Fabricators of trailers, frames and farm machinery need long seams welded in one set-up, inside corners where a torch cable hanging outside the arm would snag. They want a floor-standing six-axis arc welding robot arm that carries the torch and is served by a wire feeder of about 3 kg. Cabinet and welding source stand apart and connect by plugs. The air is hot, with spatter and fume.

The maker is a machine builder with its own foundry. It cannot grind gear teeth. Only one of its machining centres takes work near a metre long, and that one does not hold bearing fits.

| Target or limit | Value |
|---|---|
| Volume | 1,500 a year |
| Reach, base axis to wrist centre | 2,010 mm |
| Payload, torch included | 10 kg, centred up to 200 mm from the wrist's bend axis and 90 mm from the tool axis |
| Base turn (S) | ±180°, 197°/s |
| Shoulder (L) | +155/−105°, 190°/s |
| Elbow (U) | +160/−86°, 210°/s |
| Forearm roll (R) | ±150°, 410°/s |
| Wrist bend (B) | +90/−135°, 410°/s |
| Tool turn (T) | ±210°, 610°/s |
| Repeatability | ±0.1 mm |
| Torch cable's way inside upper arm and wrist | 50 mm clear |
| Torch | 350 A, 34 mm shank, 26 mm cable |
| Mass with feeder and torch | 320 kg at most |
| Supply | 200 V, 2.0 kW mean |
| Air | 0 to 45 °C |
| Cell's bed plate | 25 mm steel, four M16 threads on a 335 mm square |
| Works cost without cabinet, feeder and torch | €12,000 at most |

---

**What full stretch asks**

The links are 150 mm forward to the shoulder, 760 mm of lower arm, 200 mm of rise at the elbow and 1,082 mm of upper arm. Stretched level they give 150 + 760 + √(200² + 1,082²) = 2,010 mm.

Holding that pose is the shoulder's hard case. With my mass estimates, L must hold (51 × 0.34 + 33 × 0.82 + 21 × 1.36 + 4.5 × 1.9 + 10 × 2.06) kg m × 9.81, or about 1,000 N m. The same sum about the elbow gives about 320 N m. At L's peak torque of 2,695 N m the base sees about 2,900 N m of tilt. With the arm over a corner of the foot, whose anchors stand 0.474 m apart on the diagonal, that is 2,900 / 0.474 = 6.1 kN on one anchor, against a proof load of about 35 kN for an M16 of even class 4.6.

**Shoulder and elbow without a balancer**

A spring or gas balancer would unload L, but it adds a link, pivots and service. The alternative is a reducer that holds the arm alone. A size 110 cycloidal unit, 141:1, is rated at 1,078 N m, and the 1.8 kW motor gives 11.5 × 141 × 0.8 = 1,297 N m, so I leave the balancer out, if weighed masses confirm the 1,000 N m. A size 40 unit, 121:1, holds 412 N m: too little for L, enough for U.

S takes the same size 110 unit as L, which saves a type. Its 1.3 kW motor gives 8.3 × 141 × 0.8, or about 935 N m. Each motor sits on its joint's axis and drives the reducer directly.

**Where the wrist motors go**

The torch cable takes the middle of the upper arm. Motors behind the elbow would need tubes nested round that 50 mm way, each with bearings and gears. I put the B and T motors crosswise in the root of the fork, above the cable, with a toothed belt in each prong. They weigh 1.6 kg with T's gearhead and cost U 1.6 × 9.81 × 0.8 = 13 N m. The price is that their leads must cross R.

R's motor stands beside the bore. A 50:1 strain wave gearbox and spur gears of 40 and 64 teeth give 80:1. B has a flat strain wave unit, 81:1. T goes through a 5:1 planetary head, a 20:42 belt, mitre gears and a 17:80 spur pair, 49.4:1 in all.

| Axis | Load to hold | Rated torque | Motor speed at full axis speed | Limit |
|---|---|---|---|---|
| S | none at rest | 935 N m | 4,630 rpm | 5,000 |
| L | 1,000 N m | 1,078 N m | 4,465 rpm | 5,000 |
| U | 320 N m | 412 N m | 4,235 rpm | 5,000 |
| R | 23 N m | 32 N m | 5,470 rpm | 6,000 |
| B | 22 N m | 24 N m | 5,535 rpm | 6,000 |
| T | 9 N m | 12 N m | 5,740 rpm | 6,000 |

The payload gives B 10 kg × 9.81 × 0.2 m = 20 N m, and T the same with 0.09 m. The 200 mm holds however the tool is turned, so R's lever is no longer than B's. The wrist's own mass adds about 2 N m at B and R, and the two motors above R's axis 1 N m more. T's motor speed includes what a full-speed turn of B adds through the belt.

**Gears that cannot be ground**

Hobbed and hardened teeth need 0.16 mm of backlash to run free. At R's gear, 48 mm in radius, that is 0.16 / 48 × 200 = 0.67 mm at a point 200 mm off the axis, far outside ±0.1 mm. Buying ground gears would eat into the cost aim. Instead the R pinion and the T ring gear each carry a second, loose row of teeth, pushed against the other flank by four die springs. At R they are pressed in by 2.2 mm, less 0.1 mm for the backlash taken up, and give 4 × 108 N/mm × 2.1 mm × 19 mm = 17 N m on the pinion, about 27 N m at the axis. T gets about 10 N m. Both exceed the loads in the table, so the mesh does not open while the arm holds its load.

**Lines through a full turn of the base**

Twelve lines of 9.5 mm cross S, three of them welding cores of 25 mm². The plain way is down the middle, but the input gear fills the reducer's 41 mm centre. A hollow reducer with the motor set aside costs another gear train.

So the lines lie in a trough round the pedestal, in two opposed bands of six. Each band turns back over rollers at 71 mm radius, 7.5 line diameters. The rollers stand on a drum that follows at half the turret's speed, and each line has its own loose sheave.

A fixed stop cannot allow ±180°. The turret's dog therefore pushes a slider along a bolt onto a urethane block, and S stops at 181° either way.

Past shoulder and elbow the harness runs in one 48 mm sleeve, with the 20 mm welding cable clamped beside it. The sleeve's free lengths are 473 and 479 mm, where the joints draw the ends at most 448 and 461 mm apart. The four wrist leads cross R as a flat cable of 32 × 2 mm, wound in 4.7 turns like a clock spring.

**Iron below, aluminium above**

Base, turret and lower arm are ductile iron. It is more than twice as stiff as aluminium, and these pieces sit low or near the axes. Elbow, neck, fork and wrist body are A356 aluminium, because their mass loads L and U and takes supply power at every start and stop.

All seven are sand cast. Most have closed hollows that need cores, and at 1,500 a year patterns cost far less than pressure dies. The elbow cover and the two fork covers are open shells and suit gravity dies. Flat covers and plates are laser cut, gaskets die cut.

A neck and fork in one casting would be 815 mm long and need the one long machine, which does not hold the fork's bearing fits. I split them at a bolted, piloted joint. The lower arm, 962 mm long, stays whole, as a bolted joint would cut its stiffness. It is roughed on that machine. The H7 pilots of both its reducer seats must then be ground, and a grinder that takes the whole arm is yet to be found.

**The 50 mm way**

An acetal liner of 50 mm bore runs from the R gear to the fork, and the wrist leads pass outside it. The fork's bore is 51 mm; the ring gear and the tool flange are 50 mm. The torch adapter beyond the flange narrows to 44 mm, which still passes the 26 mm cable.

The feeder stands on the elbow housing, mostly behind the U axis, where its mass partly offsets the upper arm.

**Building and opening it**

The base gets its S stop, cable bands and roller drum first. The turret then comes down with the S reducer already under it. Motors, lower arm and elbow follow. The R pinion's two rows are wound up on the bench and held by a 4 mm pin, which is drawn out through a plugged hole once the gearbox is in. The wrist is built into the fork, and the fork is bolted to the neck.

In service, the harness's connector blocks lie under the duct, elbow and neck covers. Every gear room has a grease inlet and a vent. The encoder battery hangs under a lid on the base.

**Check against the brief**

- Reach: met, 2,010 mm.
- Payload: met at U, R and T. At B, 22 of 24 N m, and at L, 1,000 of 1,078 N m, rest on estimated masses and are to be tested. L has the thinnest margin in the arm.
- Speeds: the motors' speed limits are met, as tabled. Lifting the full load at full stretch and full speed asks L for 1,000 N m × 3.3 rad/s / 0.8 = 4.1 kW from a 1.8 kW motor, a short overload that is to be tested.
- Ranges: met. Hard stops lie past them on S (181° either way), L (158 and −108°), U (162 and −88°) and R (154° either way); B and T have none and rely on the controller. R's stop is a bare 10 mm pin, whose strength at 410°/s must be worked out before release.
- Repeatability: to be tested. The loose teeth do not take up play in T's planetary head, which reaches the tool divided by 9.9, nor in the mitre pair, divided by 4.7.
- Clear way: met, 50 mm through upper arm and wrist.
- Torch: shank and cable met, with a 34 mm clamp bore and at least 44 mm for the 26 mm cable. The 350 A is not shown yet: the cores carry 350 / 75 = 4.7 A/mm²; their heat at 45 °C is to be tested.
- Mass: met, 286 kg by estimate, of 320 kg allowed.
- Supply: 200 V motors, met. Mean power is to be tested.
- Air, 0 to 45 °C: to be tested.
- Spatter and fume: not shown. Covers have gaskets and joints have seals, but the outside sleeve and welding cable need materials proven against spatter.
- Bed plate: met, four M16 on 335 mm.
- Plugs: met, the base's connector plate has sockets for cabinet and welding source.
- Cost: not costed, so the €12,000 is open until parts and work are priced. Sand castings, hobbed gears, solid-centre reducers and one reducer type for two axes serve it.
- Volume: 1,500 a year suits these processes; capacity depends on the hours each arm takes on the one long machine and on the grinder yet to be found, which are to be reckoned.

One need is missed, and it is a danger: the L and U buffers take an overrun at teaching speed, not a full-speed crash, in which the arm could break past its range and hit someone. At full stretch and 190°/s the masses that L swings carry ½ × 126 kg m² × (3.32 rad/s)², or about 690 J. If L's rear buffer, 12 mm high, gave half its height, the mean force would be 690 / 0.006 = 115 kN, far too much for urethane 24 mm across. The size and stroke of new buffers, and the strength of the lugs and castings that meet them, have still to be worked out for L and U, with the motors' rotors and drive counted in. S's block has to be worked out too: it faces about 940 J, as the same masses lie 0.15 m further from the S axis and turn at 197°/s. Before release, all four stops, R's pin included, must halt the arm from full speed with the full 10 kg, with no loss of range, and be tested. The model below does not have the stronger stops.

design.py (build123d, millimetres) builds the pieces and their assembly, and ends with product, the parts list, where each made piece names the folder of its shop programs. Its other words: bodies: what moves as one, the first standing still; joins: how the copies of a body hold; joints: a tree, each at 0 in the pose drawn; stops: copies that meet at the end of a range; couples: gears, screws, belts and cables; followers: pushed along until they touch; cables: drawn only; order: each copy with the way it comes from, and how far; show: about six seconds of the product at work; stands: false if it is held, hung or bolted down; mounted: what a wall, door or bench holds; pushed: stays until it is moved on; part_of: the larger machine; yearly: how many are made in a year; spec: the ratings, loads, sizes and flows of such a product; drives: what moves each axis; tools: tool points with their payload; unit: two parts of one bought reducer or screw; tolerances: datums, sizes and fits that matter, by piece. Part 1 of 6:

FILE: design.py
"""Six-axis arc welding robot: 2,010 mm reach, 10 kg payload, 50 mm bore through upper arm and wrist."""

import math
from bisect import bisect
from functools import cache
from itertools import accumulate
from typing import NamedTuple

from build123d import *


# ---------------------------------------------------------------- how sizes are listed

class Cut(NamedTuple):
    """A machined feature. It opens toward side at level, and its spots are the other two coordinates."""
    kind: str
    side: str
    level: float
    size: object            # a diameter, or (width, height, corner radius)
    depth: float = 0
    spots: list = [(0, 0)]
    above: float = 0        # metal that stands over level and goes too
    lead: float = 0         # chamfer at the mouth
    fit: bool = False       # H7
    island: float = 0       # a spigot that stays in the middle
    through: bool = False


class Turned(NamedTuple):
    """A round piece along z from 0, as steps of (diameter, length)."""
    outside: list
    inside: list = []
    edge: float = 0.5
    grooves: list = []      # outside: diameter, start and width
    recesses: list = []     # the same, in the bore

    @property
    def length(self):
        return sum(length for _, length in self.outside)


class Frame(NamedTuple):
    """The flange of a servo motor."""
    square: float
    corners: float
    plate: float
    pilot: float
    pilot_length: float
    circle: float
    screw: int
    screws: int
    shaft: float
    shoulder: float
    shaft_length: float
    key: float
    end_screw: int


class Motor(NamedTuple):
    frame: Frame
    stator: float
    brake: float
    encoder: float
    grams: int
    name: str


class Reducer(NamedTuple):
    flange: float
    spigot: float
    case_circle: float
    carrier: float
    carrier_circle: float
    face_ring: float        # bore of the O-ring in the carrier's face, inside its bolts
    screw: int
    length: float           # overall, from the carrier's face to the back of the spur gears
    rear: float             # the circle that those gears sweep
    room: float             # the bore round them
    ratio: int
    grams: tuple            # case, carrier and each disc
    name: str

    @property
    def tail(self):
        """How far it reaches behind the case's seat."""
        return self.length - CARRIER_FACE

    @property
    def setback(self):
        """From the case's seat to the motor's."""
        return self.tail + END_ROOM + MOTOR_WALL

    @property
    def case_ring(self):
        return self.spigot - 2 * O_RING_GROOVE[0]


class Gear(NamedTuple):
    module: float
    teeth: int
    start: float
    width: float


class Socket(NamedTuple):
    at: tuple
    body: tuple
    flange: tuple
    screws: list


class Scissors(NamedTuple):
    """Four die springs in the pockets of a gear, which push on pins of a second, loose row of teeth."""
    spring: float
    wire: tuple
    rate: float
    radius: float
    pin: tuple


def polar(radius, angle, at=(0, 0)):
    return at[0] + radius * math.cos(math.radians(angle)), at[1] + radius * math.sin(math.radians(angle))


def ring(circle, count, first=0, at=(0, 0)):
    return [polar(circle / 2, first + k * 360 / count, at) for k in range(count)]


def grid(firsts, seconds):
    return [(a, b) for a in firsts for b in seconds]


def either(middle, half):
    return middle - half, middle + half


def oblong(width, height, radius, at=(0, 0)):
    a, b = width / 2 - radius, height / 2 - radius
    return [(at[0] + i * a, at[1] + k * b, radius) for i, k in ((-1, -1), (1, -1), (1, 1), (-1, 1))]


def between(a0, a1, b0, b1, radius):
    return oblong(a1 - a0, b1 - b0, radius, ((a0 + a1) / 2, (b0 + b1) / 2))


# ---------------------------------------------------------------- axes

SHOULDER_X, SHOULDER_Z = SHOULDER = 150, 505
LOWER_ARM, ELBOW_RISE, UPPER_ARM, FLANGE_X = 760, 200, 1082, 100
BORE, LINER_D, LINER_PLAY = 50, 55, 0.4
POSE = {"S": 15, "L": -39, "U": -16.5, "R": 0, "B": -91, "T": 0}
RANGE = {"S": (-180, 180), "L": (-105, 155), "U": (-86, 160), "R": (-150, 150), "B": (-135, 90), "T": (-210, 210)}

# ---------------------------------------------------------------- shop standards

DRAFT, STOCK = 1.5, 3
EDGE_BREAK = 0.3  # on every cut edge that a hand meets, by chamfer mill or tumbling; drawn square
PILOT_PLAY, SLIDE_FIT, PRESS = 0.04, 0.02, 0.01
PITCH = {3: 0.5, 4: 0.7, 5: 0.8, 6: 1, 8: 1.25, 10: 1.5, 12: 1.75, 16: 2, 20: 2.5}
CLEAR = {3: 3.4, 4: 4.5, 5: 5.5, 6: 6.6, 8: 9, 10: 11, 16: 18, 20: 21}
HEAD = {3: 5.5, 4: 7, 5: 8.5, 6: 10, 8: 13, 10: 16, 16: 24, 20: 30}  # ISO 4762
SOCKET = {3: 2.5, 4: 3, 5: 4, 6: 5, 8: 6, 10: 8, 16: 14, 20: 17}
SINK = {3: 6.5, 4: 8, 5: 10, 6: 11, 8: 15, 10: 18}

# ---------------------------------------------------------------- bought drives

FRAME_130 = Frame(130, 165, 12, 110, 6, 145, 8, 4, 24, 7, 55, 8, 6)
FRAME_60 = Frame(60, 80, 6, 50, 3, 70, 4, 4, 14, 8, 30, 5, 0)
FRAME_40 = Frame(40, 54, 5, 30, 2.5, 46, 4, 2, 8, 10, 21.5, 3, 3)
S_MOTOR = Motor(FRAME_130, 112, 40, 37, 9000, "AC servo motor 200 V 1.3 kW 8.3 N m, 0.56 N m/A, up to 5000 rpm, absolute encoder, 24 V brake 19.6 N m")
L_MOTOR = Motor(FRAME_130, 130, 40, 37, 10600, "AC servo motor 200 V 1.8 kW 11.5 N m, 0.58 N m/A, up to 5000 rpm, absolute encoder, 24 V brake 19.6 N m")
U_MOTOR = Motor(FRAME_130, 90, 40, 37, 7500, "AC servo motor 200 V 850 W 5.4 N m, 0.56 N m/A, up to 5000 rpm, absolute encoder, 24 V brake 12.7 N m")
R_MOTOR = Motor(FRAME_60, 44, 22, 16, 1250, "AC servo motor 200 V 200 W 0.64 N m, up to 6000 rpm, absolute encoder, 24 V brake 0.64 N m")
B_MOTOR = Motor(FRAME_40, 68, 28, 20, 750, "AC servo motor 200 V 150 W 0.48 N m, up to 6000 rpm, absolute encoder, 24 V brake 0.48 N m")
T_MOTOR = Motor(FRAME_40, 54, 28, 20, 650, "AC servo motor 200 V 100 W, up to 6000 rpm, with planetary gearbox 5:1, absolute encoder, 24 V brake 0.32 N m")
GEARHEAD_LENGTH, GEARHEAD_RATIO = 24, 5
BIG_REDUCER = Reducer(244, 190, 220, 160, 136, 113, 10, 92, 140, 148, 141, (4800, 8600, 1200),
                      "cycloidal reducer size 110, 244x92, 141:1, 1078 N m, with main bearings")  # S and L
U_REDUCER = Reducer(190, 146, 170, 120, 98, 78, 8, 76, 104, 144, 121, (3400, 3800, 680), "cycloidal reducer size 40, 190x76, 121:1, 412 N m, with main bearings")
SPIGOT_LENGTH, CASE_FLANGE, CASE_NOSE, CARRIER_FACE = 16, 22, 33, 46  # from the case's seat
REDUCER_BOLTS, FIRST_BOLT = 12, 15
DOWEL, DOWEL_DEPTH = (6, 16), 10  # one clocks each case and each carrier
DOWEL_SEAT, DOWEL_LAND, DOWEL_LEAD = 8, 1, 0.8  # the reducer's reamed hole; the diamond head floats in it by 0.14 each way toward the pilot and 0.02 across
DOWEL_HEAD = DOWEL_SEAT - PILOT_PLAY, DOWEL[1] - DOWEL_DEPTH
DOWEL_ROOM = DOWEL_HEAD[1] + 0.3  # the head is captive between the casting and the floor of that hole
END_ROOM, MOTOR_WALL, SPUR_WIDTH, VENT_R = 2, 20, 10, 70.5
PILOT_DEPTH = SPIGOT_LENGTH + END_ROOM
INPUT_GEAR_D, INPUT_GEAR_WEB, INPUT_GEAR_END = 40, 63, 74
RING_PINS, ECCENTRIC, DISC_WIDTH, DISC_LEVELS, MAIN_BEARING_LEVELS = 40, 1.3, 9, (-1, 9), (-15, 20)
R_WAVE_RATIO, B_WAVE_RATIO = 50, 81  # the B unit is sold as 80:1, and its circular spline is the output
# Seals and bearings: bore, outside, width
MOTOR_SEAL, R_FRONT_SEAL, R_REAR_SEAL, T_SEAL = (40, 55, 8), (100, 120, 8), (60, 75, 8), (80, 95, 8)
R_BEARING, R_REAR_BEARING, B_BEARING, T_BEARING = (90, 130, 16), (80, 100, 10), (65, 85, 10), (70, 100, 13)
SHAFT_BEARING, T_REAR_SEAL, B_INPUT_BEARING, B_INPUT_SEAL = (12, 24, 6), (55, 63, 5), (10, 22, 6), (12, 22, 5)
O_RING_CORD, O_RING_GROOVE = 2, (1.5, 2.8)  # depth and width: squeezed by 25%
GASKET_SHEET, GASKET_T = 1.5, 1  # foam, squeezed by a third onto shim rings round the screws
CONTACT_WASHER = {4: (4.3, 8, 0.5), 5: (5.3, 10, 0.6)}  # DIN 6798 A, drawn flat
L_BUFFER, L_REAR_BUFFER, U_BUFFER = (36, 20, 8, 14), (24, 12, 8, 14), (28, 16, 6, 10)  # across, high, stud and its length

# The L and U joints share their levels across the arm.
SEAT_Y, RING_Y, ARM_BACK_Y = -76, -108, -111
L_MOTOR_Y, U_MOTOR_Y, CARRIER_Y = SEAT_Y + BIG_REDUCER.setback, SEAT_Y + U_REDUCER.setback, SEAT_Y - CARRIER_FACE


def case_bolts(reducer, at=(0, 0)):
    return ring(reducer.case_circle, REDUCER_BOLTS, FIRST_BOLT, at)


def carrier_bolts(reducer, at=(0, 0)):
    return ring(reducer.carrier_circle, REDUCER_BOLTS, FIRST_BOLT, at)


def dowel_spot(circle, at=(0, 0)):
    return [polar(circle / 2, 180, at)]


def dowel_hole(side, level, circle, at=(0, 0)):
    return Cut("drilled", side, level, DOWEL[0] - PRESS, DOWEL_DEPTH + 1, dowel_spot(circle, at), fit=True)


def motor_bolts(frame, at=(0, 0)):
    return ring(frame.circle, frame.screws, 45, at)


def zero_mark(side, level, at):
    """A drilled dot that faces its fellow when the joint is at zero. The pair gives the motor's turn, and the encoder the rest."""
    return Cut("drilled", side, level, 3, 1, [at], above=1)


def creep_ring(bearing):
    return bearing[1] + 2 * (O_RING_GROOVE[0] - O_RING_CORD)


def creep_groove(bearing, side, middle, at):
    """A shaft's second bearing slides in its seat as the aluminium warms; an O-ring in this groove keeps its outer ring from creeping."""
    depth, width = O_RING_GROOVE
    return Cut("groove", side, middle + int(side[0] + "1") * width / 2, bearing[1] + 2 * depth, width, [at])


def joint_cuts(reducer, at, rim):
    """Seats of a reducer on the near side of a housing, and of its motor and oil seal on the far side."""
    motor_y = SEAT_Y + reducer.setback
    return {
        "ring face": Cut("pocket", "-Y", RING_Y, 2 * rim + 8, spots=[at], above=STOCK),
        "case seat": Cut("pocket", "-Y", RING_Y, reducer.flange + 2, SEAT_Y - RING_Y, [at], lead=0.5),
        "case pilot": Cut("pocket", "-Y", SEAT_Y, reducer.spigot, PILOT_DEPTH, [at], lead=1, fit=True),
        "case bolts": Cut("tapped", "-Y", SEAT_Y, reducer.screw, 20, case_bolts(reducer, at)),
        "case dowel": dowel_hole("-Y", SEAT_Y, reducer.case_circle, at),
        "grease room": Cut("pocket", "-Y", SEAT_Y + PILOT_DEPTH, reducer.room, reducer.tail - SPIGOT_LENGTH, [at]),
        "shaft way": Cut("pocket", "-Y", motor_y - MOTOR_WALL, 48, 8, [at], through=True),
        "motor seat": Cut("pocket", "+Y", motor_y, FRAME_130.corners + 5, spots=[at], above=STOCK),
        "motor pilot": Cut("pocket", "+Y", motor_y, FRAME_130.pilot, 8, [at], lead=1, fit=True),
        "seal seat": Cut("pocket", "+Y", motor_y - 8, MOTOR_SEAL[1], MOTOR_SEAL[2], [at], lead=0.5, fit=True),
        "motor bolts": Cut("tapped", "+Y", motor_y, FRAME_130.screw, 15, motor_bolts(FRAME_130, at)),
        "vent": Cut("tapped", "+Y", motor_y, 6, MOTOR_WALL, [polar(VENT_R, 90, at)], through=True),
    }


# ---------------------------------------------------------------- base

BED_PLATE = 25  # the cell's steel plate between floor and feet
FOOT, FOOT_TOP, PAD, PAD_HEIGHT, ANCHOR_SQUARE, ANCHOR_SEAT = 375, 24, 90, 4, 335, 22
DRUM_R, DRUM_TOP, BASE_WALL, TROUGH_FLOOR = 194, 165, 11, 22
PEDESTAL_R, PEDESTAL_TOP, PEDESTAL_CEILING, S_CARRIER_Z = 91.5, 186, 148, 178
PEDESTAL_FILLET = 10  # where its wall runs into the trough's floor
V_RING, V_RING_SEAT, V_RING_Z = (375, 389, 8), 376, 161.5  # V-375L as fitted; it closes the gap under the turret's skirt
BOX_BACK, BOX_HALF, BOX_TOP = -324, 121, 128
BATTERY_BOX_X, BATTERY_BOX_Y, BATTERY_BOX, BATTERY_BOX_TOP = -292, 42, (68, 140), 184
BATTERY_MOUTH = BATTERY_BOX[0] - 18, BATTERY_BOX[1] - 30, 6
NAME_PLATE, NAME_PLATE_AT, NAME_PLATE_Y = (56, 46, 1), (-187, 50), -122
PANEL, PANEL_MOUTH, PANEL_Z, LID_T = (228, 116, 4), (200, 88, 10), 66, 2
EARTH_X, EARTH_AT, CELL_EARTH_AT = -284, (-55, 42), (-20, 150)
LOCATING_HOLES, FLOOR_DRAIN_AT = [(-132, -167.5), (132, 167.5)], (-150, 0)
S_DRAIN_AT, DRAIN_HOSE_Z = (-30, 0), 29  # the S reducer's old grease goes by a hose to the connector plate
HOSE_WINDOW = between(-12, 12, TROUGH_FLOOR, TROUGH_FLOOR + 20, 8)
# The turret's dog pushes a slider along a bolt onto the buffer at either lug, so that S stops only past half a turn
S_STOP_X, S_ROD, S_ROD_Z, S_WAY, S_WAY_Z, S_LUG, S_LUG_TOP = -224, 20, 131, 58, 115, 22, 146
S_SLIDER, S_SLIDER_Z, S_SLIDE, S_BUFFER, S_DOG, S_DOG_R, S_DOG_Z = (52, 30), (116, 160), 37, (52, 30, 36), (24, 36), 213, 148
S_LUG_Y = S_SLIDE + S_SLIDER[1] / 2 + S_BUFFER[2]
# Two bands of six lines lie in the trough, one each way round. Each turns up in a U of 7.5 diameters' radius round three rollers, and comes back on a shelf of rollers.
# All stand on a drum that runs on a ball bearing round the pedestal: the band that pulls takes it along at half the turret's speed, and it draws the other band after it.
# A roller is six loose sheaves, so that each line has a groove and a speed of its own. Angles are from +x with S at zero
LOOP_D, BAND_R, LANE_PITCH, BASE_CLAMPS, TURRET_CLAMPS = 9.5, 140, 11.5, (150, -150), (156, -140)
LANES, CLAMP_LANES = [BAND_R + (k - 2.5) * LANE_PITCH for k in range(6)], [BAND_R + r for r in (-27.5, -17.5, -7.5, 7.5, 17.5, 27.5)]
BAND, BAND_CLAMP, BAND_SCREWS = either(BAND_R, 3 * LANE_PITCH), (22, 12.5), grid([BAND_R], either(0, 5))  # from radius to radius; width and height
TROUGH_LINER_T, SHEAVE, AXLE = 1.5, (22, 36, 11.3), (8, 70, 6, 11)  # root, flange and width; ISO 7379 shoulder and thread
ROLLERS = [(side * angle, z) for angle, z in ((11, 99.5), (40, 45), (40, 155), (96, 155), (152, 155)) for side in (1, -1)]
LOOP_BEARING, LOOP_BEARING_Z, LOOP_DRUM_Z, LOOP_DRUM_R = (170, 186, 8), 162, 38, BAND_R - AXLE[1] / 2
LOOP_DRUM = Turned([(2 * LOOP_DRUM_R, LOOP_BEARING_Z + LOOP_BEARING[2] + 3 - LOOP_DRUM_Z)],
                   [(189, LOOP_BEARING_Z - LOOP_DRUM_Z), (LOOP_BEARING[1] + 2 * PILOT_PLAY, LOOP_BEARING[2]), (181, 3)])
LOOP_DRUM_CUTS = {f"axle {k + 1}": Cut("tapped", f"+spoke {angle}", LOOP_DRUM_R, AXLE[2], AXLE[3], [(0, z - LOOP_DRUM_Z)], through=True) for k, (angle, z) in enumerate(ROLLERS)}
HANGER, HANGER_T, HANGER_SCREWS = between(125, 198, -14, 14, 4), 4, grid([189], either(0, 8))


def swung(spots, angles):
    return [polar(y, angle + 90, polar(x, angle)) for angle in angles for x, y in spots]


BASE_CUTS = {
    "feet": Cut("face", "-Z", 0, (PAD + 4, PAD + 4), spots=grid(*[either(0, (FOOT - PAD) / 2)] * 2), above=STOCK),
    "anchors": Cut("drilled", "-Z", 0, CLEAR[16], FOOT_TOP, grid(*[either(0, ANCHOR_SQUARE / 2)] * 2), through=True),
    "locating holes": Cut("drilled", "-Z", 0, 12, FOOT_TOP + 1, LOCATING_HOLES, fit=True, through=True),
    "floor drain": Cut("drilled", "-Z", PAD_HEIGHT, 8, TROUGH_FLOOR - PAD_HEIGHT, [FLOOR_DRAIN_AT], through=True),
    "clamp screws": Cut("tapped", "-Z", PAD_HEIGHT, 4, TROUGH_FLOOR - PAD_HEIGHT, swung(BAND_SCREWS, BASE_CLAMPS), through=True),
    "bolt seats": Cut("pocket", "-Z", PEDESTAL_CEILING, SINK[10], spots=carrier_bolts(BIG_REDUCER), above=STOCK),
    "drain seat": Cut("pocket", "-Z", PEDESTAL_CEILING, SINK[10], spots=[S_DRAIN_AT], above=STOCK),
    "carrier pilot": Cut("pocket", "+Z", PEDESTAL_TOP, BIG_REDUCER.carrier, PEDESTAL_TOP - S_CARRIER_Z, above=6, lead=1, fit=True),
    "carrier bolts": Cut("drilled", "+Z", S_CARRIER_Z, CLEAR[10], S_CARRIER_Z - PEDESTAL_CEILING, carrier_bolts(BIG_REDUCER), through=True),
    "carrier dowel": dowel_hole("+Z", S_CARRIER_Z, BIG_REDUCER.carrier_circle),
    "grease drain": Cut("tapped", "+Z", S_CARRIER_Z, 10, S_CARRIER_Z - PEDESTAL_CEILING, [S_DRAIN_AT], through=True),
    "bearing spigot": Cut("pocket", "+Z", PEDESTAL_TOP, 216, PEDESTAL_TOP - LOOP_BEARING_Z, island=LOOP_BEARING[0] - 2 * PILOT_PLAY),
    "bearing shoulder": Cut("pocket", "+Z", LOOP_BEARING_Z, 216, 2, island=LOOP_BEARING[0] + 4),
    "V-ring seat": Cut("pocket", "+Z", DRUM_TOP, V_RING_SEAT + 42, DRUM_TOP - V_RING_Z, island=V_RING_SEAT),
    "anchor seats": Cut("pocket", "+Z", ANCHOR_SEAT, 34, spots=grid(*[either(0, ANCHOR_SQUARE / 2)] * 2), above=STOCK),
    "lid face": Cut("face", "+Z", BATTERY_BOX_TOP, (76, 146), spots=[(BATTERY_BOX_X, BATTERY_BOX_Y)], above=STOCK),
    "lid screws": Cut("tapped", "+Z", BATTERY_BOX_TOP, 4, 9, grid(either(BATTERY_BOX_X, 22), either(BATTERY_BOX_Y, 61))),
    "slider way": Cut("pocket", "+Z", S_WAY_Z, (S_WAY, 2 * S_LUG_Y, 8.2), spots=[(S_STOP_X, 0)], above=S_LUG_TOP - S_WAY_Z),
    "head seat": Cut("pocket", "+Z", S_WAY_Z, (S_WAY + 18, 22, 8.2), spots=[(S_STOP_X, S_LUG_Y + S_LUG + 11)], above=S_LUG_TOP - S_WAY_Z),
    "panel face": Cut("face", "-X", BOX_BACK, (250, 196), spots=[(0, 95)], above=STOCK + 4),
    "panel screws": Cut("tapped", "-X", BOX_BACK, 5, 10, grid((-106, 0, 106), either(PANEL_Z, 52))),
    "earth seat": Cut("pocket", "-X", EARTH_X, 16, spots=[EARTH_AT], above=2),
    "earth screw": Cut("tapped", "-X", EARTH_X, 6, 11, [EARTH_AT]),
    "cell earth": Cut("tapped", "-X", BOX_BACK, 6, 11, [CELL_EARTH_AT]),
    "plate face": Cut("pocket", "-Y", NAME_PLATE_Y, (62, 50, 6.2), spots=[NAME_PLATE_AT], above=STOCK),
    "plate screws": Cut("tapped", "-Y", NAME_PLATE_Y, 3, 6, grid(either(NAME_PLATE_AT[0], 22), [NAME_PLATE_AT[1] + 16])),
}
BASE_JIG_CUTS = {
    "stop bolt": Cut("drilled", "+Y", S_LUG_Y + S_LUG, CLEAR[S_ROD], S_LUG, [(S_STOP_X, S_ROD_Z)], through=True),
    "stop thread": Cut("tapped", "-Y", -BOX_HALF, S_ROD, BOX_HALF - S_LUG_Y, [(S_STOP_X, S_ROD_Z)], through=True),
    "S mark": zero_mark("+X", DRUM_R - 2.5, (0, S_DOG_Z - 6)),
}
SLIDER_CUTS = {"rod way": Cut("pocket", "+Y", S_SLIDER[1] / 2, S_ROD + 0.5, S_SLIDER[1], [(0, S_ROD_Z)], through=True)}

# ---------------------------------------------------------------- turret

SKIRT_R, SKIRT_Z, SKIRT_TOP, DECK_R, DECK_Z, CEILING_Z = 226, 168, 188, 187, 272, 256
DECK_WALL, KNUCKLE = 15, between(144, DECK_R, -62, 68, 6)
S_SEAT_Z = S_CARRIER_Z + CARRIER_FACE
S_MOTOR_Z, S_FLANGE_Z, S_BOSS_Z = S_SEAT_Z + BIG_REDUCER.setback, 262, DECK_Z + 12
SHOULDER_R, CHEEK_Y, LUG_TOP = 132, (-100, -72), 665
SLEEVE_Y, SLEEVE_D = -180, 48
# Outlines are circles (x, y, radius) joined by tangents; a negative radius is hollow.
DUCT = [(-122, 108, 16), (-186, 104, 22), (-30, -12, 208), (-104, -184, 30), (112, -194, 20), (112, -150, 20), (0, 0, -104)]
DUCT_COVER = [(-126, 106, 14), (-186, 103, 18), (-30, -12, 203), (-104, -184, 25), (-24, -203, 6), (-24, -132, 6), (0, 0, -124)]
DUCT_MOUTH = [(-136, 92, 10), (-182, 94, 10), (-30, -12, 189), (-104, -182, 14), (-42, -187, 8), (-42, -146, 8), (0, 0, -139)]
DUCT_SCREWS = [*(polar(196, a, DUCT[2][:2]) for a in range(160, 225, 16)), (-130, -186), (-190, 112), (-126, 112), (-84, -202), (-40, -201), (-25, -134),
               *(polar(131, a) for a in (180, 232))]
CHEEK = [(-66, 262, 14), (140, 262, 14), (*SHOULDER, 127), (46, 478, 44)]
STOP_BLOCK_X, L_BUFFER_AT, L_REAR_BUFFER_AT = 172, (-132, 276), polar(196, 215, DUCT[2][:2])
SADDLE_SPAN = 44
SPARE_HOLES = [(-110, 222), (-94, 224), (112, 222)]  # for the user's cable clips, closed by screws
TURRET_SADDLE, TURRET_SADDLE_TURN, WELD_BOX_AT, S_GREASE_AT = (-128, -140), 30, (-146, 72), (-85, -33)
ENTRY_AT, ARM_PLUGS_AT, S_VENT_AT, TURRET_EARTH_AT = (0, 148), (-70, -172), polar(VENT_R, 225), (-192, 36)
ENTRY_WAYS = {"S power": (LOOP_D, (-2, 141)), "S encoder": (6, (-14, 154)), "L power": (LOOP_D, (15, 141)), "L encoder": (6, (14, 156))}
S_MOTOR_TURN, S_FLANGE_SCREWS = 45, [polar(88, angle) for angle in (45, 135, 225, 325)]  # uneven, so that the flange fits one way only
S_MOTOR_BOLTS = ring(FRAME_130.circle, FRAME_130.screws, 45 + S_MOTOR_TURN)
S_HAT_D, S_COLLAR_T = 160, 13  # the S motor flange is a hat over the reducer's spur gears
# The harness is clamped in the tunnel, and leaves the hood's roof by a rubber sleeve that closes the duct.
TUNNEL = [(-70, 204, 12), (104, 204, 12), (110, 292, 8), (44, 290, 10), (-16, 280, -20), (-70, 238, 12)]  # it follows the hood, and leaves an even roof of 10
TUNNEL_WALL_Y, HARNESS_CLAMP_AT, HARNESS_CLAMP_TURN = -205, (-22, 227), 15
HOOD_EXIT, HOOD_EXIT_Y, HOOD_EXIT_TURN, HOOD_GROMMET = (86, 303), -178.5, 57, (SLEEVE_D, 55, 56)
HARNESS_CLAMP_SCREWS = ring(SADDLE_SPAN, 2, 90 + HARNESS_CLAMP_TURN, HARNESS_CLAMP_AT)
TURRET_CUTS = {
    "S seat": Cut("pocket", "-Z", S_SEAT_Z, 262, above=STOCK),
    "S pilot": Cut("pocket", "-Z", S_SEAT_Z, BIG_REDUCER.spigot, S_FLANGE_Z - S_SEAT_Z, lead=1, fit=True),
    "hat way": Cut("pocket", "-Z", S_FLANGE_Z, S_HAT_D + 1, S_BOSS_Z - S_FLANGE_Z, through=True),
    "V-ring track": Cut("pocket", "-Z", SKIRT_Z, V_RING[1] + 9, V_RING_Z + V_RING[2] - SKIRT_Z, island=V_RING[0] - 19),
    "S bolts": Cut("tapped", "-Z", S_SEAT_Z, 10, 20, case_bolts(BIG_REDUCER)),
    "S dowel": dowel_hole("-Z", S_SEAT_Z, BIG_REDUCER.case_circle),
    "flange screws": Cut("tapped", "-Z", S_FLANGE_Z, 6, 14, S_FLANGE_SCREWS),
    **joint_cuts(BIG_REDUCER, SHOULDER, SHOULDER_R),
    "lug face": Cut("face", "+Z", LUG_TOP, (84, 56), spots=[(147, -72)], above=STOCK + 2),
    "lifting eye": Cut("tapped", "+Z", LUG_TOP, 12, 20, [(147, -62)]),
    "L mark": zero_mark("+Z", LUG_TOP, (SHOULDER_X, -90)),
    "cover screws": Cut("tapped", "+Z", DECK_Z, 5, 10, DUCT_SCREWS),
    "entry screws": Cut("tapped", "+Z", DECK_Z, 5, 9, grid(either(0, 36), [ENTRY_AT[1]])),
    "S grease": Cut("tapped", "+Z", S_BOSS_Z, 8, S_BOSS_Z - S_FLANGE_Z, [S_GREASE_AT], through=True),
    "rear buffer": Cut("tapped", "+Z", DECK_Z, L_REAR_BUFFER[2], 13, [L_REAR_BUFFER_AT]),
    "hanger screws": Cut("tapped", "+Z", SKIRT_TOP, 5, 10, swung(HANGER_SCREWS, TURRET_CLAMPS)),
    "earth screw": Cut("tapped", "+Z", SKIRT_TOP, 6, 11, [TURRET_EARTH_AT]),
    "buffer seat": Cut("pocket", "+X", STOP_BLOCK_X, L_BUFFER[0] + 6, spots=[L_BUFFER_AT], above=STOCK),
    "buffer": Cut("tapped", "+X", STOP_BLOCK_X, L_BUFFER[2], 16, [L_BUFFER_AT]),
    "S mark": zero_mark("+X", S_DOG_R + S_DOG[0] / 2 - 0.5, (0, S_DOG_Z + 8)),
    "tag seat": Cut("pocket", "-Y", -211, (24, 24, 4), spots=[(-92, 245)], above=STOCK),
    "tag screw": Cut("tapped", "-Y", -211, 4, 6, [(-92, 245)]),
    "spare seats": Cut("pocket", "-Y", -210, 10, spots=SPARE_HOLES, above=4),
    "spare holes": Cut("tapped", "-Y", -210, 4, 6, SPARE_HOLES[:2]),
    "front spare hole": Cut("tapped", "-Y", -210, 4, 6, SPARE_HOLES[2:], through=True),
    "clamp seats": Cut("pocket", "-Y", TUNNEL_WALL_Y - 6, 14, spots=HARNESS_CLAMP_SCREWS, above=4),
    "clamp screws": Cut("drilled", "-Y", TUNNEL_WALL_Y - 6, CLEAR[6], 6, HARNESS_CLAMP_SCREWS, through=True),
    "shipping brace": Cut("tapped", "-Y", CHEEK_Y[0], 12, 16, [(35, 422)], above=1),
}
S_FLANGE = Turned([(BIG_REDUCER.spigot - SLIDE_FIT, S_COLLAR_T), (S_HAT_D, S_MOTOR_Z - S_FLANGE_Z)],
                  [(BIG_REDUCER.room, S_COLLAR_T + S_MOTOR_Z - S_FLANGE_Z - MOTOR_WALL), (48, 4), MOTOR_SEAL[1:], (FRAME_130.pilot, 8)], 1)
S_FLANGE_CUTS = {
    "screws": Cut("drilled", "-Z", 0, CLEAR[6], S_COLLAR_T, S_FLANGE_SCREWS, through=True),
    "grease": Cut("drilled", "-Z", 0, 4, S_COLLAR_T, [S_GREASE_AT], through=True),
    "vent": Cut("tapped", "+Z", S_FLANGE.length, 6, MOTOR_WALL, [S_VENT_AT], through=True),  # at the top, so that the grease rises over the spur gears
    "motor bolts": Cut("tapped", "+Z", S_FLANGE.length, 8, 15, S_MOTOR_BOLTS),
}

# ---------------------------------------------------------------- lower arm

ARM = [(0, 0, 120), (423, 335, -400), (523, 480, -500), (0, LOWER_ARM, 82), (-174, 696, -100), (80, 540, 180), (-310, 120, -200)]
ARM_PARTING_Y, ARM_FLOOR_Y, ARM_RIM_Y, TUNNEL_Y, BRIDGE_Y = -126, -152, -157, -207, -217
ARM_RIM, ARM_WALL, ARM_EDGE = 14, 7, 9
BRIDGE, RAMP = (245, 513), 105
CORE_WINDOWS, CORE_WINDOW_D = [(-34, 215), (-38, 380), (-34, 545)], 50
ARM_SADDLES = [(-30, 272), (-40, 490)]
HUB_SEAT_Y = ARM_FLOOR_Y + 2
# A lug on the arm's back, with a buffer on each side, meets the ends of a dog on the elbow's ring
U_LUG, U_STOP_R, U_STOP_Y, U_RELIEF_Y, U_DOG_R = (28, 30, 31), 112, -94, -78, 124
U_DOG = -2, 108  # where the lug stands when a buffer meets the dog
ARM_CUTS = {
    "L pilot": Cut("pocket", "+Y", ARM_BACK_Y, BIG_REDUCER.carrier, ARM_BACK_Y - CARRIER_Y, above=2, lead=1, fit=True),
    "U pilot": Cut("pocket", "+Y", ARM_BACK_Y, U_REDUCER.carrier, ARM_BACK_Y - CARRIER_Y, [(0, LOWER_ARM)], lead=1, fit=True),
    "L relief": Cut("pocket", "+Y", CARRIER_Y, 100, 1, above=0.2),
    "U relief": Cut("pocket", "+Y", CARRIER_Y, 70, 1, [(0, LOWER_ARM)], above=0.2),
    "core plugs": Cut("pocket", "+Y", ARM_BACK_Y, CORE_WINDOW_D + 5, 5, CORE_WINDOWS),
    "lug flanks": Cut("pocket", "+Y", ARM_BACK_Y + 2, (14, U_LUG[1] + 16, 5.2), spots=grid(either(0, U_LUG[0] / 2 + 7), [LOWER_ARM - U_STOP_R]), above=U_LUG[2] - 2),
    "buffers": Cut("tapped", "+X", U_LUG[0] / 2, U_BUFFER[2], U_LUG[0], [(U_STOP_Y, LOWER_ARM - U_STOP_R)], through=True),
    "L bolts": Cut("drilled", "+Y", CARRIER_Y, CLEAR[10], CARRIER_Y - ARM_FLOOR_Y, carrier_bolts(BIG_REDUCER), through=True),
    "U bolts": Cut("drilled", "+Y", CARRIER_Y, CLEAR[8], CARRIER_Y - ARM_FLOOR_Y, carrier_bolts(U_REDUCER, (0, LOWER_ARM)), through=True),
    "L dowel": dowel_hole("+Y", CARRIER_Y, BIG_REDUCER.carrier_circle),
    "U dowel": dowel_hole("+Y", CARRIER_Y, U_REDUCER.carrier_circle, (0, LOWER_ARM)),
    "L mark": zero_mark("+Y", ARM_BACK_Y, (0, LUG_TOP - SHOULDER_Z + 5)),
    "U mark": zero_mark("+Y", ARM_BACK_Y + U_LUG[2], (0, LOWER_ARM - U_STOP_R - 4)),
    "L hub seat": Cut("pocket", "-Y", HUB_SEAT_Y, 160, above=2),
    "U hub seat": Cut("pocket", "-Y", HUB_SEAT_Y + 6, 116, spots=[(0, LOWER_ARM)], above=8),
    "L grease": Cut("tapped", "-Y", HUB_SEAT_Y, 8, CARRIER_Y - HUB_SEAT_Y, [(43, -9)], through=True),
    "sling holes": Cut("tapped", "-Y", HUB_SEAT_Y, 8, 14, [(-2, -42), (18, -45)]),
    "U grease": Cut("tapped", "-Y", HUB_SEAT_Y + 6, 8, CARRIER_Y - HUB_SEAT_Y - 6, [(0, LOWER_ARM - 28)], through=True),
    "saddle seats": Cut("pocket", "-Y", BRIDGE_Y + 1, (66, 28, 5), spots=ARM_SADDLES, above=1),
    "saddle screws": Cut("drilled", "-Y", BRIDGE_Y + 1, CLEAR[6], 9, [(a, z) for x, z in ARM_SADDLES for a in either(x, SADDLE_SPAN / 2)], through=True),
}

# ---------------------------------------------------------------- elbow and R joint

R_AXIS = (0, ELBOW_RISE)
BARREL_R, BARREL_FAR_Y, NOSE_R, ELBOW_BACK, NOSE_X = 108, 36, 76, 132, 286
# Rows of a lofted body: along, across from and to, height from and to, fullness, height of the widest line.
STRUT = [(10, -92, 92, -30, 84, 4, 0), (50, -88, 116, -42, 84, 4, 0), (95, -62, 150, -52, 80, 4, 0), (140, -19, 214, -56, 72, 4, 0),
         (205, 43, 236, -58, 64, 4, 0), (262, 98, 238, -56, 58, 3.4, 0), (288, 121, 236, -46, 46, 2.6, 0)]
STRUT_ROOM = [(136, 22, 16), (226, 108, 14), (126, 108, 14)]
ROOT_ROOM = [(118, 10, 10), (160, 60, 12), (160, 124, 12), (120, 126, 12), (70, 94, 10), (0, 0, -104)]
SIDE_BOX_Y, DOME_Y, DOME_EDGE, DOME_WALL = -120, -216, 24, 5
SPOUT, SPOUT_TURN = (154, 134), 222
DOME = [(244, 180, 42), (244, 230, 42), (190, 238, 34), (116, 210, -42), (166, 151, 27), (173, 143, 27), (222, 112, -24)]
DOME_LUG, DOME_LUGS = 8, [(196, 280, 90), (244, 280, 90), (246, 130, 270), (146, 195, 160)]  # place, and the way that each points
DOME_SCREWS = [lug[:2] for lug in DOME_LUGS]
FEEDER_PAD, FEEDER_PAD_AT, FEEDER_PAD_Z = (100, 76), (-46, -8), 110
R_GEAR_TEETH, R_PINION_TEETH, R_SCISSOR_TEETH = Gear(1.5, 64, 28, 19), Gear(1.5, 40, 0, 11), Gear(1.5, 40, 0, 8)
R_CENTRES = R_GEAR_TEETH.module * (R_GEAR_TEETH.teeth + R_PINION_TEETH.teeth) / 2
R_DRIVE_TURN = 160
R_DRIVE = polar(R_CENTRES, R_DRIVE_TURN, R_AXIS)
R_PINION_TURN = R_DRIVE_TURN + (180 + R_DRIVE_TURN * R_GEAR_TEETH.teeth) / R_PINION_TEETH.teeth
SET_UP_PIN, SET_UP_R, SET_UP_TURN = 4, 23, 135  # a fitter's tool, through both rows of the pinion
R_BOX_D, R_BOX_LENGTH, R_BOX_FLANGE, R_BOX_SPIGOT, R_BOX_CIRCLE, R_PINION_X = 86, 22, 10, 66, 76, 160
R_OUTPUT_D, R_OUTPUT_SPIGOT, R_OUTPUT_SCREWS = 38, 8, ring(18, 6)  # the gearbox's output flange
R_REAR_BEARING_X, R_CREEP_RING_X, R_BEARING_X, LOOP_ROOM = 182, 187, 274, (198, 264)
LEAD_WAY, U_LEAD_HOLE, ELBOW_PLUG_SCREWS = 66, (160, 82), [(212, 226), (238, 178)]
GROMMET_D, U_GROMMET_Y, ELBOW_PLUG_Y = 26, 53, -199
R_GREASE = grid([159], either(ELBOW_RISE, 20))  # inlet and vent
R_STOP_X, R_STOP_R, R_STOP_HALF, R_STOP_PIN = 205, 52, 19, (10, 22)  # stops R at 154 degrees each way
# The four wrist leads cross R side by side, as one flat cable that is wound like a clock spring between a spool on the shaft and a slide band in the housing.
# It is clamped on both, and never bends tighter than 22 times its thickness. Its 4.7 turns would be tight at 170 degrees one way and 180 the other
RIBBON, RIBBON_X, RIBBON_START, RIBBON_SWEEP = (32, 2), 240, 205, 1680  # width and thickness; angles from +y
LOOP_ROOM_R, SLIDE_BAND, SLIDE_BAND_GAP, SPOOL_D, SPOOL_CHEEK = 67, (38, 1), (98, 152), 90, 115
LEAD_CLIP, LEAD_CLIP_SCREWS, CLIP_BRIDGE_Y, CLIP_BRIDGE_Z, CLIP_FLAT = (46, 10, 3.2), either(0, 19.5), -82, 214, 40
LEAD_D, LEAD_PITCH = 4.5, 4.6  # inside the shaft each lead's cores go on in a braid
ELBOW_CUTS = {
    **joint_cuts(U_REDUCER, (0, 0), U_DOG_R),
    "U mark": zero_mark("-Z", 1.5 - BARREL_R, (0, U_RELIEF_Y + 6)),
    "dome face": Cut("face", "-Y", SIDE_BOX_Y, (176, 196), spots=[(208, 207)], above=STOCK),
    "dome screws": Cut("tapped", "-Y", SIDE_BOX_Y, 5, 12, DOME_SCREWS),
    "clip seat": Cut("pocket", "-Y", CLIP_BRIDGE_Y, (LEAD_CLIP[0] + 4, 44, 6.2), spots=[(RIBBON_X, CLIP_BRIDGE_Z)], above=STOCK),
    "clip screws": Cut("tapped", "-Y", CLIP_BRIDGE_Y, 3, 8, [(RIBBON_X + x, CLIP_BRIDGE_Z) for x in LEAD_CLIP_SCREWS]),
    "R grease seats": Cut("pocket", "+Y", 70, 12, spots=R_GREASE, above=6),
    "R grease": Cut("tapped", "+Y", 70, 6, 21, R_GREASE, through=True),
    "grommet seat": Cut("pocket", "+Y", U_GROMMET_Y, GROMMET_D + 8, spots=[U_LEAD_HOLE], above=6),
    "lead hole": Cut("pocket", "+Y", U_GROMMET_Y, GROMMET_D, 19, [U_LEAD_HOLE], through=True),
    "R mark": zero_mark("+Y", NOSE_R, (NOSE_X - 4, ELBOW_RISE)),
    "nose face": Cut("face", "+X", NOSE_X, (160, 170), spots=[R_AXIS], above=STOCK + 2),
    "bearing seat": Cut("pocket", "+X", NOSE_X, R_BEARING[1] + PILOT_PLAY, NOSE_X - R_BEARING_X, [R_AXIS], lead=0.5, fit=True),
    "spool way": Cut("pocket", "+X", R_BEARING_X, SPOOL_CHEEK + 2, R_BEARING_X - LOOP_ROOM[1], [R_AXIS], through=True),
    "rear bearing seat": Cut("pocket", "+X", LOOP_ROOM[0], R_REAR_BEARING[1], LOOP_ROOM[0] - R_REAR_BEARING_X + 1, [R_AXIS], fit=True, through=True),
    "O-ring groove": creep_groove(R_REAR_BEARING, "+X", R_CREEP_RING_X, R_AXIS),
    "back face": Cut("pocket", "-X", ELBOW_BACK, (180, 124, 30), spots=[(-40, 222)], above=32),
    "rear seal seat": Cut("pocket", "-X", ELBOW_BACK, R_REAR_SEAL[1], R_REAR_SEAL[2], [R_AXIS], lead=0.5, fit=True),
    "gearbox pilot": Cut("pocket", "-X", ELBOW_BACK, R_BOX_SPIGOT, 20, [R_DRIVE], lead=0.5, fit=True, through=True),
    "gearbox screws": Cut("tapped", "-X", ELBOW_BACK, 4, 11, ring(R_BOX_CIRCLE, 4, R_DRIVE_TURN + 45, R_DRIVE)),
    "set-up hole": Cut("tapped", "-X", R_REAR_BEARING_X - 1, 8, LOOP_ROOM[0] - R_REAR_BEARING_X + 1, [polar(SET_UP_R, R_PINION_TURN + SET_UP_TURN, R_DRIVE)], through=True),
    "pad face": Cut("pocket", "+Z", FEEDER_PAD_Z, (120, 100, 10.2), spots=[(FEEDER_PAD_AT[0] - 5, FEEDER_PAD_AT[1] + 6)], above=U_DOG_R + 3 - FEEDER_PAD_Z),
    "pad screws": Cut("tapped", "+Z", FEEDER_PAD_Z, 6, 11, grid((-84, -56), either(0, 16))),
}
R_GEAR_SCREWS, R_CAP_SCREWS = ring(69, 8), ring(141, 8, 22.5)
R_FLANGE_SCREWS = [polar(39, 90 + side * angle) for side in (1, -1) for angle in (27, 72, 117, 160)]  # uneven, so that the flange fits one way only
LEAD_CHANNEL, LEAD_CHANNEL_AT = (20, 16, 5.2), (0, 31.5)  # the wrist leads and their plugs pass over the liner
ELBOW_CUTS["cap screws"] = Cut("tapped", "+X", NOSE_X, 4, 9, [(y, z + ELBOW_RISE) for y, z in R_CAP_SCREWS])

# ---------------------------------------------------------------- upper arm

NECK_X, FORK_X, NECK_R, NECK_PILOT, NECK_FLANGE = 322, 703, 74, 92, 14
NECK = [(319, -NECK_R, NECK_R, -NECK_R, NECK_R, 2, 0), (352, -73.5, 73.5, -74, 73.5, 2, 0), (400, -56, 56, -60, 66, (2.5, 2.2), 0), (450, -49, 49, -55, 62, 2.7, 0),
        (620, -48, 48, -54, 62, 2.7, 0), (648, -49, 49, -50, 62, 2.6, 0), (672, -62, 62, -61, 68, 2.2, 0), (689, -72, 72, -72, 72, 2, 0),
        (706, -NECK_R, NECK_R, -NECK_R, NECK_R, 2, 0)]
NECK_ROOM = [(346, -40, 40, -50, 50, 2, 0), (400, -40, 40, -50, 55, 2.4, 0), (450, -41, 41, -48, 55, 2.7, 0), (620, -41, 41, -47, 55, 2.7, 0),
             (652, -40, 40, -43, 55, 2.6, 0), (686, -39, 39, -44, 55, 2.4, 0)]
RIDGE, RIDGE_X, RIDGE_Z = (364, 62), 516, 73
NECK_RIBS, NECK_RIB = [(414, 49), (500, 44.5), (586, 44.5)], (6, 32)  # three short ribs on each flank: place; radius and height
NECK_BOLTS = [polar(65, a) for a in (42, -46, 138, 226)]  # uneven, so that the neck fits one way only
SCALLOP, FLUTE_D = (26, 25, 5.5), 16
NECK_COVER_SCREWS = grid(range(346, 687, 68), either(0, 22.5))
WRIST_LEAD_Z = 57


def bolt_scallops(side):
    """Pockets in one flank of the neck that give its end bolts their seats, and round flutes along which a straight driver brings them in."""
    sign, cuts = 1 if side == "+Y" else -1, {}
    for k, (y, z) in enumerate(b for b in NECK_BOLTS if b[0] * sign > 0):
        ends = [(NECK_X + NECK_FLANGE + SCALLOP[0] / 2, z), (FORK_X - NECK_FLANGE - SCALLOP[0] / 2, z)]
        cuts[f"scallop {side} {k + 1}"] = Cut("pocket", side, y - (FLUTE_D / 2 + 0.5) * sign, SCALLOP, spots=ends, above=NECK_R + 9 - abs(y))
        cuts[f"flute {side} {k + 1}"] = Cut("flute", side, y, FLUTE_D, spots=ends, above=NECK_R - abs(y))
    return cuts


NECK_CUTS = {
    "ridge face": Cut("face", "+Z", RIDGE_Z, (400, 70), spots=[(RIDGE_X - 3, 0)], above=STOCK + 1),
    "cover screws": Cut("tapped", "+Z", RIDGE_Z, 4, 8, NECK_COVER_SCREWS),
    "rear face": Cut("face", "-X", NECK_X, (156, 156), above=STOCK + 1),
    "rear pilot": Cut("pocket", "-X", NECK_X, NECK_PILOT, 4, lead=0.5, fit=True),
    "rear bolts": Cut("drilled", "-X", NECK_X, CLEAR[8], NECK_FLANGE, NECK_BOLTS, through=True),
    "lead channel": Cut("pocket", "-X", NECK_X + 4, LEAD_CHANNEL, 20, [LEAD_CHANNEL_AT], through=True),
    "front face": Cut("face", "+X", FORK_X, (156, 156), above=STOCK + 1),
    "front pilot": Cut("pocket", "+X", FORK_X, NECK_PILOT, 4, lead=0.5, fit=True),
    "front bolts": Cut("drilled", "+X", FORK_X, CLEAR[8], NECK_FLANGE, NECK_BOLTS, through=True),
    "lead hole": Cut("drilled", "+X", FORK_X, 18, 28, [(0, WRIST_LEAD_Z)], through=True),
    **bolt_scallops("-Y"), **bolt_scallops("+Y"),
}
PRONG = [(740, 18, 28), (816, -177, -180), (1012, -99, -60), (UPPER_ARM, 0, 55), (1062, 120, -62), (850, -2, 100), (736, 78, 22)]
FORK_DRAFT, FORK_GAP_Y, PRONG_SEAT_Y, PRONG_FLOOR_Y, PRONG_RIM_Y, PRONG_RIM = 1.1, 68, 76, 78, 94, 16.5
COVER_HEIGHT, COVER_WALL, COVER_INSET, COVER_SEAT = 12, 5, 1.8, 5
PRONG_SCREWS = [(721, 28), (777, 8), (864, 6), (955, -15), (1029, -32), (1040, 52), (947, 71), (852, 89), (771, 90), (724, 83)]
B_MOTOR_AT, T_MOTOR_AT, B_AXIS = (768, 60), (822, 60), (UPPER_ARM, 0)
MOTOR_PLATE, PLATE_SLOTS = (78, 44, 4), grid(either(0, 31), either(0, 12))
B_RING_D, B_PILOT, B_OUTPUT_D, B_OUTPUT_CIRCLE, B_RING_SCREWS = 90, 76, 70, 62, ring(84, 8)  # flat strain wave unit of size 20, hat type
B_FLANGE_T, B_CAM, B_CAM_BORE, B_CAM_SCREWS = 6, (-11, -4), 20, ring(26, 4, 45)  # levels from the unit's seat
B_OUTPUT_SCREWS = [polar(B_OUTPUT_CIRCLE / 2, side * angle) for side in (1, -1) for angle in (60, 90, 120)]
B_BEARING_Y, CHEEK_SCREWS = -70, ring(54, 4, 45)
B_BOSS_Y, B_CREEP_RING_Y = B_BEARING_Y - B_BEARING[2], B_BEARING_Y - B_BEARING[2] / 2


def prong_cuts(side, motor, pivot):
    """The gasket face of one prong, and the seat of the motor that drives its belt."""
    sign = 1 if side == "+Y" else -1
    return {
        f"rim {side}": Cut("face", side, sign * PRONG_RIM_Y, (436, 164), spots=[(924, 22)], above=STOCK),
        f"cover screws {side}": Cut("tapped", side, sign * PRONG_RIM_Y, 4, 8, PRONG_SCREWS),
        f"plate seat {side}": Cut("pocket", side, sign * PRONG_SEAT_Y, (81, 47, 6), spots=[motor], above=PRONG_RIM_Y - PRONG_SEAT_Y),
        f"motor way {side}": Cut("pocket", side, sign * PRONG_SEAT_Y, (48, 44, 6), 14, [motor], through=True),
        f"plate screws {side}": Cut("tapped", side, sign * PRONG_SEAT_Y, 4, 8, [(motor[0] + a, motor[1] + b) for a, b in PLATE_SLOTS]),
        f"pivot seat {side}": Cut("pocket", side, sign * PRONG_RIM_Y, B_RING_D + 2, PRONG_RIM_Y - abs(pivot), [B_AXIS]),
    }

FORK_CUTS = {
    **prong_cuts("+Y", B_MOTOR_AT, PRONG_SEAT_Y),
    "reducer pilot": Cut("pocket", "+Y", PRONG_SEAT_Y, B_PILOT, 8, [B_AXIS], lead=0.5, fit=True, through=True),
    "reducer screws": Cut("tapped", "+Y", PRONG_SEAT_Y, 3, 8, [(UPPER_ARM + a, b) for a, b in B_RING_SCREWS], through=True),
    **prong_cuts("-Y", T_MOTOR_AT, B_BOSS_Y),
    "bearing seat": Cut("pocket", "-Y", B_BOSS_Y, B_BEARING[1], -FORK_GAP_Y - B_BOSS_Y, [B_AXIS], lead=0.5, fit=True, through=True),
    "O-ring groove": creep_groove(B_BEARING, "-Y", B_CREEP_RING_Y, B_AXIS),
    "spigot face": Cut("face", "-X", FORK_X - 3, (156, 156), above=STOCK + 2),
    "root face": Cut("pocket", "-X", FORK_X - 3, 160, 3, island=NECK_PILOT - PILOT_PLAY),
    "bore": Cut("pocket", "-X", FORK_X - 3, BORE + 1, 28, through=True),
    "liner seat": Cut("pocket", "-X", FORK_X - 3, LINER_D + LINER_PLAY, 10, lead=1),
    "neck bolts": Cut("tapped", "-X", FORK_X, 8, 13, NECK_BOLTS),
    "lead hole": Cut("drilled", "-X", FORK_X, 18, 22, [(0, WRIST_LEAD_Z)], through=True),
    "B mark": zero_mark("+X", UPPER_ARM + 53.5, (FORK_GAP_Y + 4, 0)),
}

# ---------------------------------------------------------------- wrist

WRIST_R, WRIST_BACK, WRIST_FACE, WRIST_HALF, CHEEK_R, THROAT = 64, 40, 68, 66, 41, (-27, 37)
T_GEAR_TEETH, T_SCISSOR_TEETH, T_PINION_TEETH = Gear(1, 80, 14, 8), Gear(1, 80, 0, 4), Gear(1, 17, 40, 13)
T_PINION_Y = -T_GEAR_TEETH.module * (T_GEAR_TEETH.teeth + T_PINION_TEETH.teeth) / 2
T_BEARING_X, GEAR_FLOOR_X, TRUNNION_PILOT, B_SCREW_SEAT_Y = 65, 48, 44, 39
FIRST_BEARING = 23  # of both shafts, from the apex of the mitre gears
KEEPER_SCREWS, KEEPER_T, KEEPER_NIP = grid([-35.5], either(0, 13)), 1.5, 0.1
MITRE_PLUGS, MITRE_PLUG_X = grid([T_PINION_Y], (0, 13)), -35  # grease inlet, which lets a driver in at the pinion shaft, and vent
T_CAP_SCREWS = ring(113, 8, 22.5)
B_ROOM_Y, B_PLUGS, B_PLUG_X = 58, grid([57], either(0, 10)), -37  # the B reducer's grease room, with inlet and vent
WRIST_CUTS = {
    "face": Cut("face", "+X", WRIST_FACE, (146, 132), above=STOCK + 2),
    "bearing seat": Cut("pocket", "+X", WRIST_FACE, T_BEARING[1], WRIST_FACE - T_BEARING_X, lead=0.5, fit=True),
    "gear room": Cut("pocket", "+X", T_BEARING_X, 88, T_BEARING_X - GEAR_FLOOR_X),
    "pinion room": Cut("pocket", "+X", WRIST_FACE, SHAFT_BEARING[1] + 1, WRIST_FACE - GEAR_FLOOR_X, [(T_PINION_Y, 0)]),
    "seal seat": Cut("pocket", "+X", GEAR_FLOOR_X, *T_REAR_SEAL[1:], lead=0.5, fit=True),
    "bore": Cut("pocket", "+X", GEAR_FLOOR_X - T_REAR_SEAL[2], 57, GEAR_FLOOR_X - T_REAR_SEAL[2] - WRIST_BACK, through=True),
    "keeper screws": Cut("tapped", "+X", GEAR_FLOOR_X, 3, 8, KEEPER_SCREWS),
    "pinion bearings": Cut("pocket", "+X", GEAR_FLOOR_X, SHAFT_BEARING[1] + SLIDE_FIT, GEAR_FLOOR_X - FIRST_BEARING, [(T_PINION_Y, 0)], fit=True),
    "shaft way": Cut("pocket", "+X", FIRST_BEARING, 21.5, 5, [(T_PINION_Y, 0)], through=True),
    "cap screws": Cut("tapped", "+X", WRIST_FACE, 4, 9, T_CAP_SCREWS),
    "far cheek": Cut("face", "+Y", WRIST_HALF, (120, 90), spots=[(15, 0)], above=STOCK + 1),
    "reducer pilot": Cut("pocket", "+Y", WRIST_HALF, B_OUTPUT_D, 3, lead=0.5, fit=True),
    "grease room": Cut("pocket", "+Y", WRIST_HALF - 3, 40, WRIST_HALF - 3 - B_ROOM_Y),
    "input bearing": Cut("pocket", "+Y", B_ROOM_Y, B_INPUT_BEARING[1], B_INPUT_BEARING[2] + 1, lead=0.5, fit=True),
    "reducer screws": Cut("drilled", "+Y", WRIST_HALF - 3, CLEAR[4], WRIST_HALF - 3 - THROAT[1], B_OUTPUT_SCREWS, through=True),
    "B mark": zero_mark("+Y", WRIST_HALF, (58, 0)),
    "near cheek": Cut("face", "-Y", -WRIST_HALF, (120, 90), spots=[(15, 0)], above=STOCK + 1),
    "mitre room": Cut("pocket", "-Y", -WRIST_HALF, TRUNNION_PILOT, 34.5, lead=0.5, fit=True),
    "trunnion screws": Cut("tapped", "-Y", -WRIST_HALF, 4, 10, CHEEK_SCREWS),
    "screw ways": Cut("pocket", "-Y", -WRIST_HALF, SINK[4], WRIST_HALF + B_SCREW_SEAT_Y, B_OUTPUT_SCREWS),  # through one cheek to seats on the other
    "plug seats": Cut("pocket", "-X", MITRE_PLUG_X, 12, spots=MITRE_PLUGS, above=CHEEK_R + MITRE_PLUG_X),
    "mitre plugs": Cut("tapped", "-X", MITRE_PLUG_X, 6, 18, MITRE_PLUGS, through=True),
    "B plug seats": Cut("pocket", "-X", B_PLUG_X, 12, spots=B_PLUGS, above=CHEEK_R + B_PLUG_X),
    "B plugs": Cut("tapped", "-X", B_PLUG_X, 6, 21, B_PLUGS),
    "nipple seat": Cut("pocket", "+Z", WRIST_R - 1, 12, spots=[(58, 0)], above=2),
    "nipple": Cut("tapped", "+Z", WRIST_R - 1, 6, 20, [(58, 0)], through=True),
    "vent seat": Cut("pocket", "-Z", 3 - WRIST_R, 12, spots=[(58, 0)], above=4),
    "vent": Cut("tapped", "-Z", 3 - WRIST_R, 6, 18, [(58, 0)], through=True),
}

# ---------------------------------------------------------------- covers

SPOUT_LEVEL = SPOUT[0] * math.cos(math.radians(SPOUT_TURN)) + SPOUT[1] * math.sin(math.radians(SPOUT_TURN))
SPOUT_ACROSS = SPOUT[1] * math.cos(math.radians(SPOUT_TURN)) - SPOUT[0] * math.sin(math.radians(SPOUT_TURN))
DOME_SEAT_Y, DOME_LEADS, DOME_GROMMET_X = SIDE_BOX_Y - 8, (-146, 226), 159.5
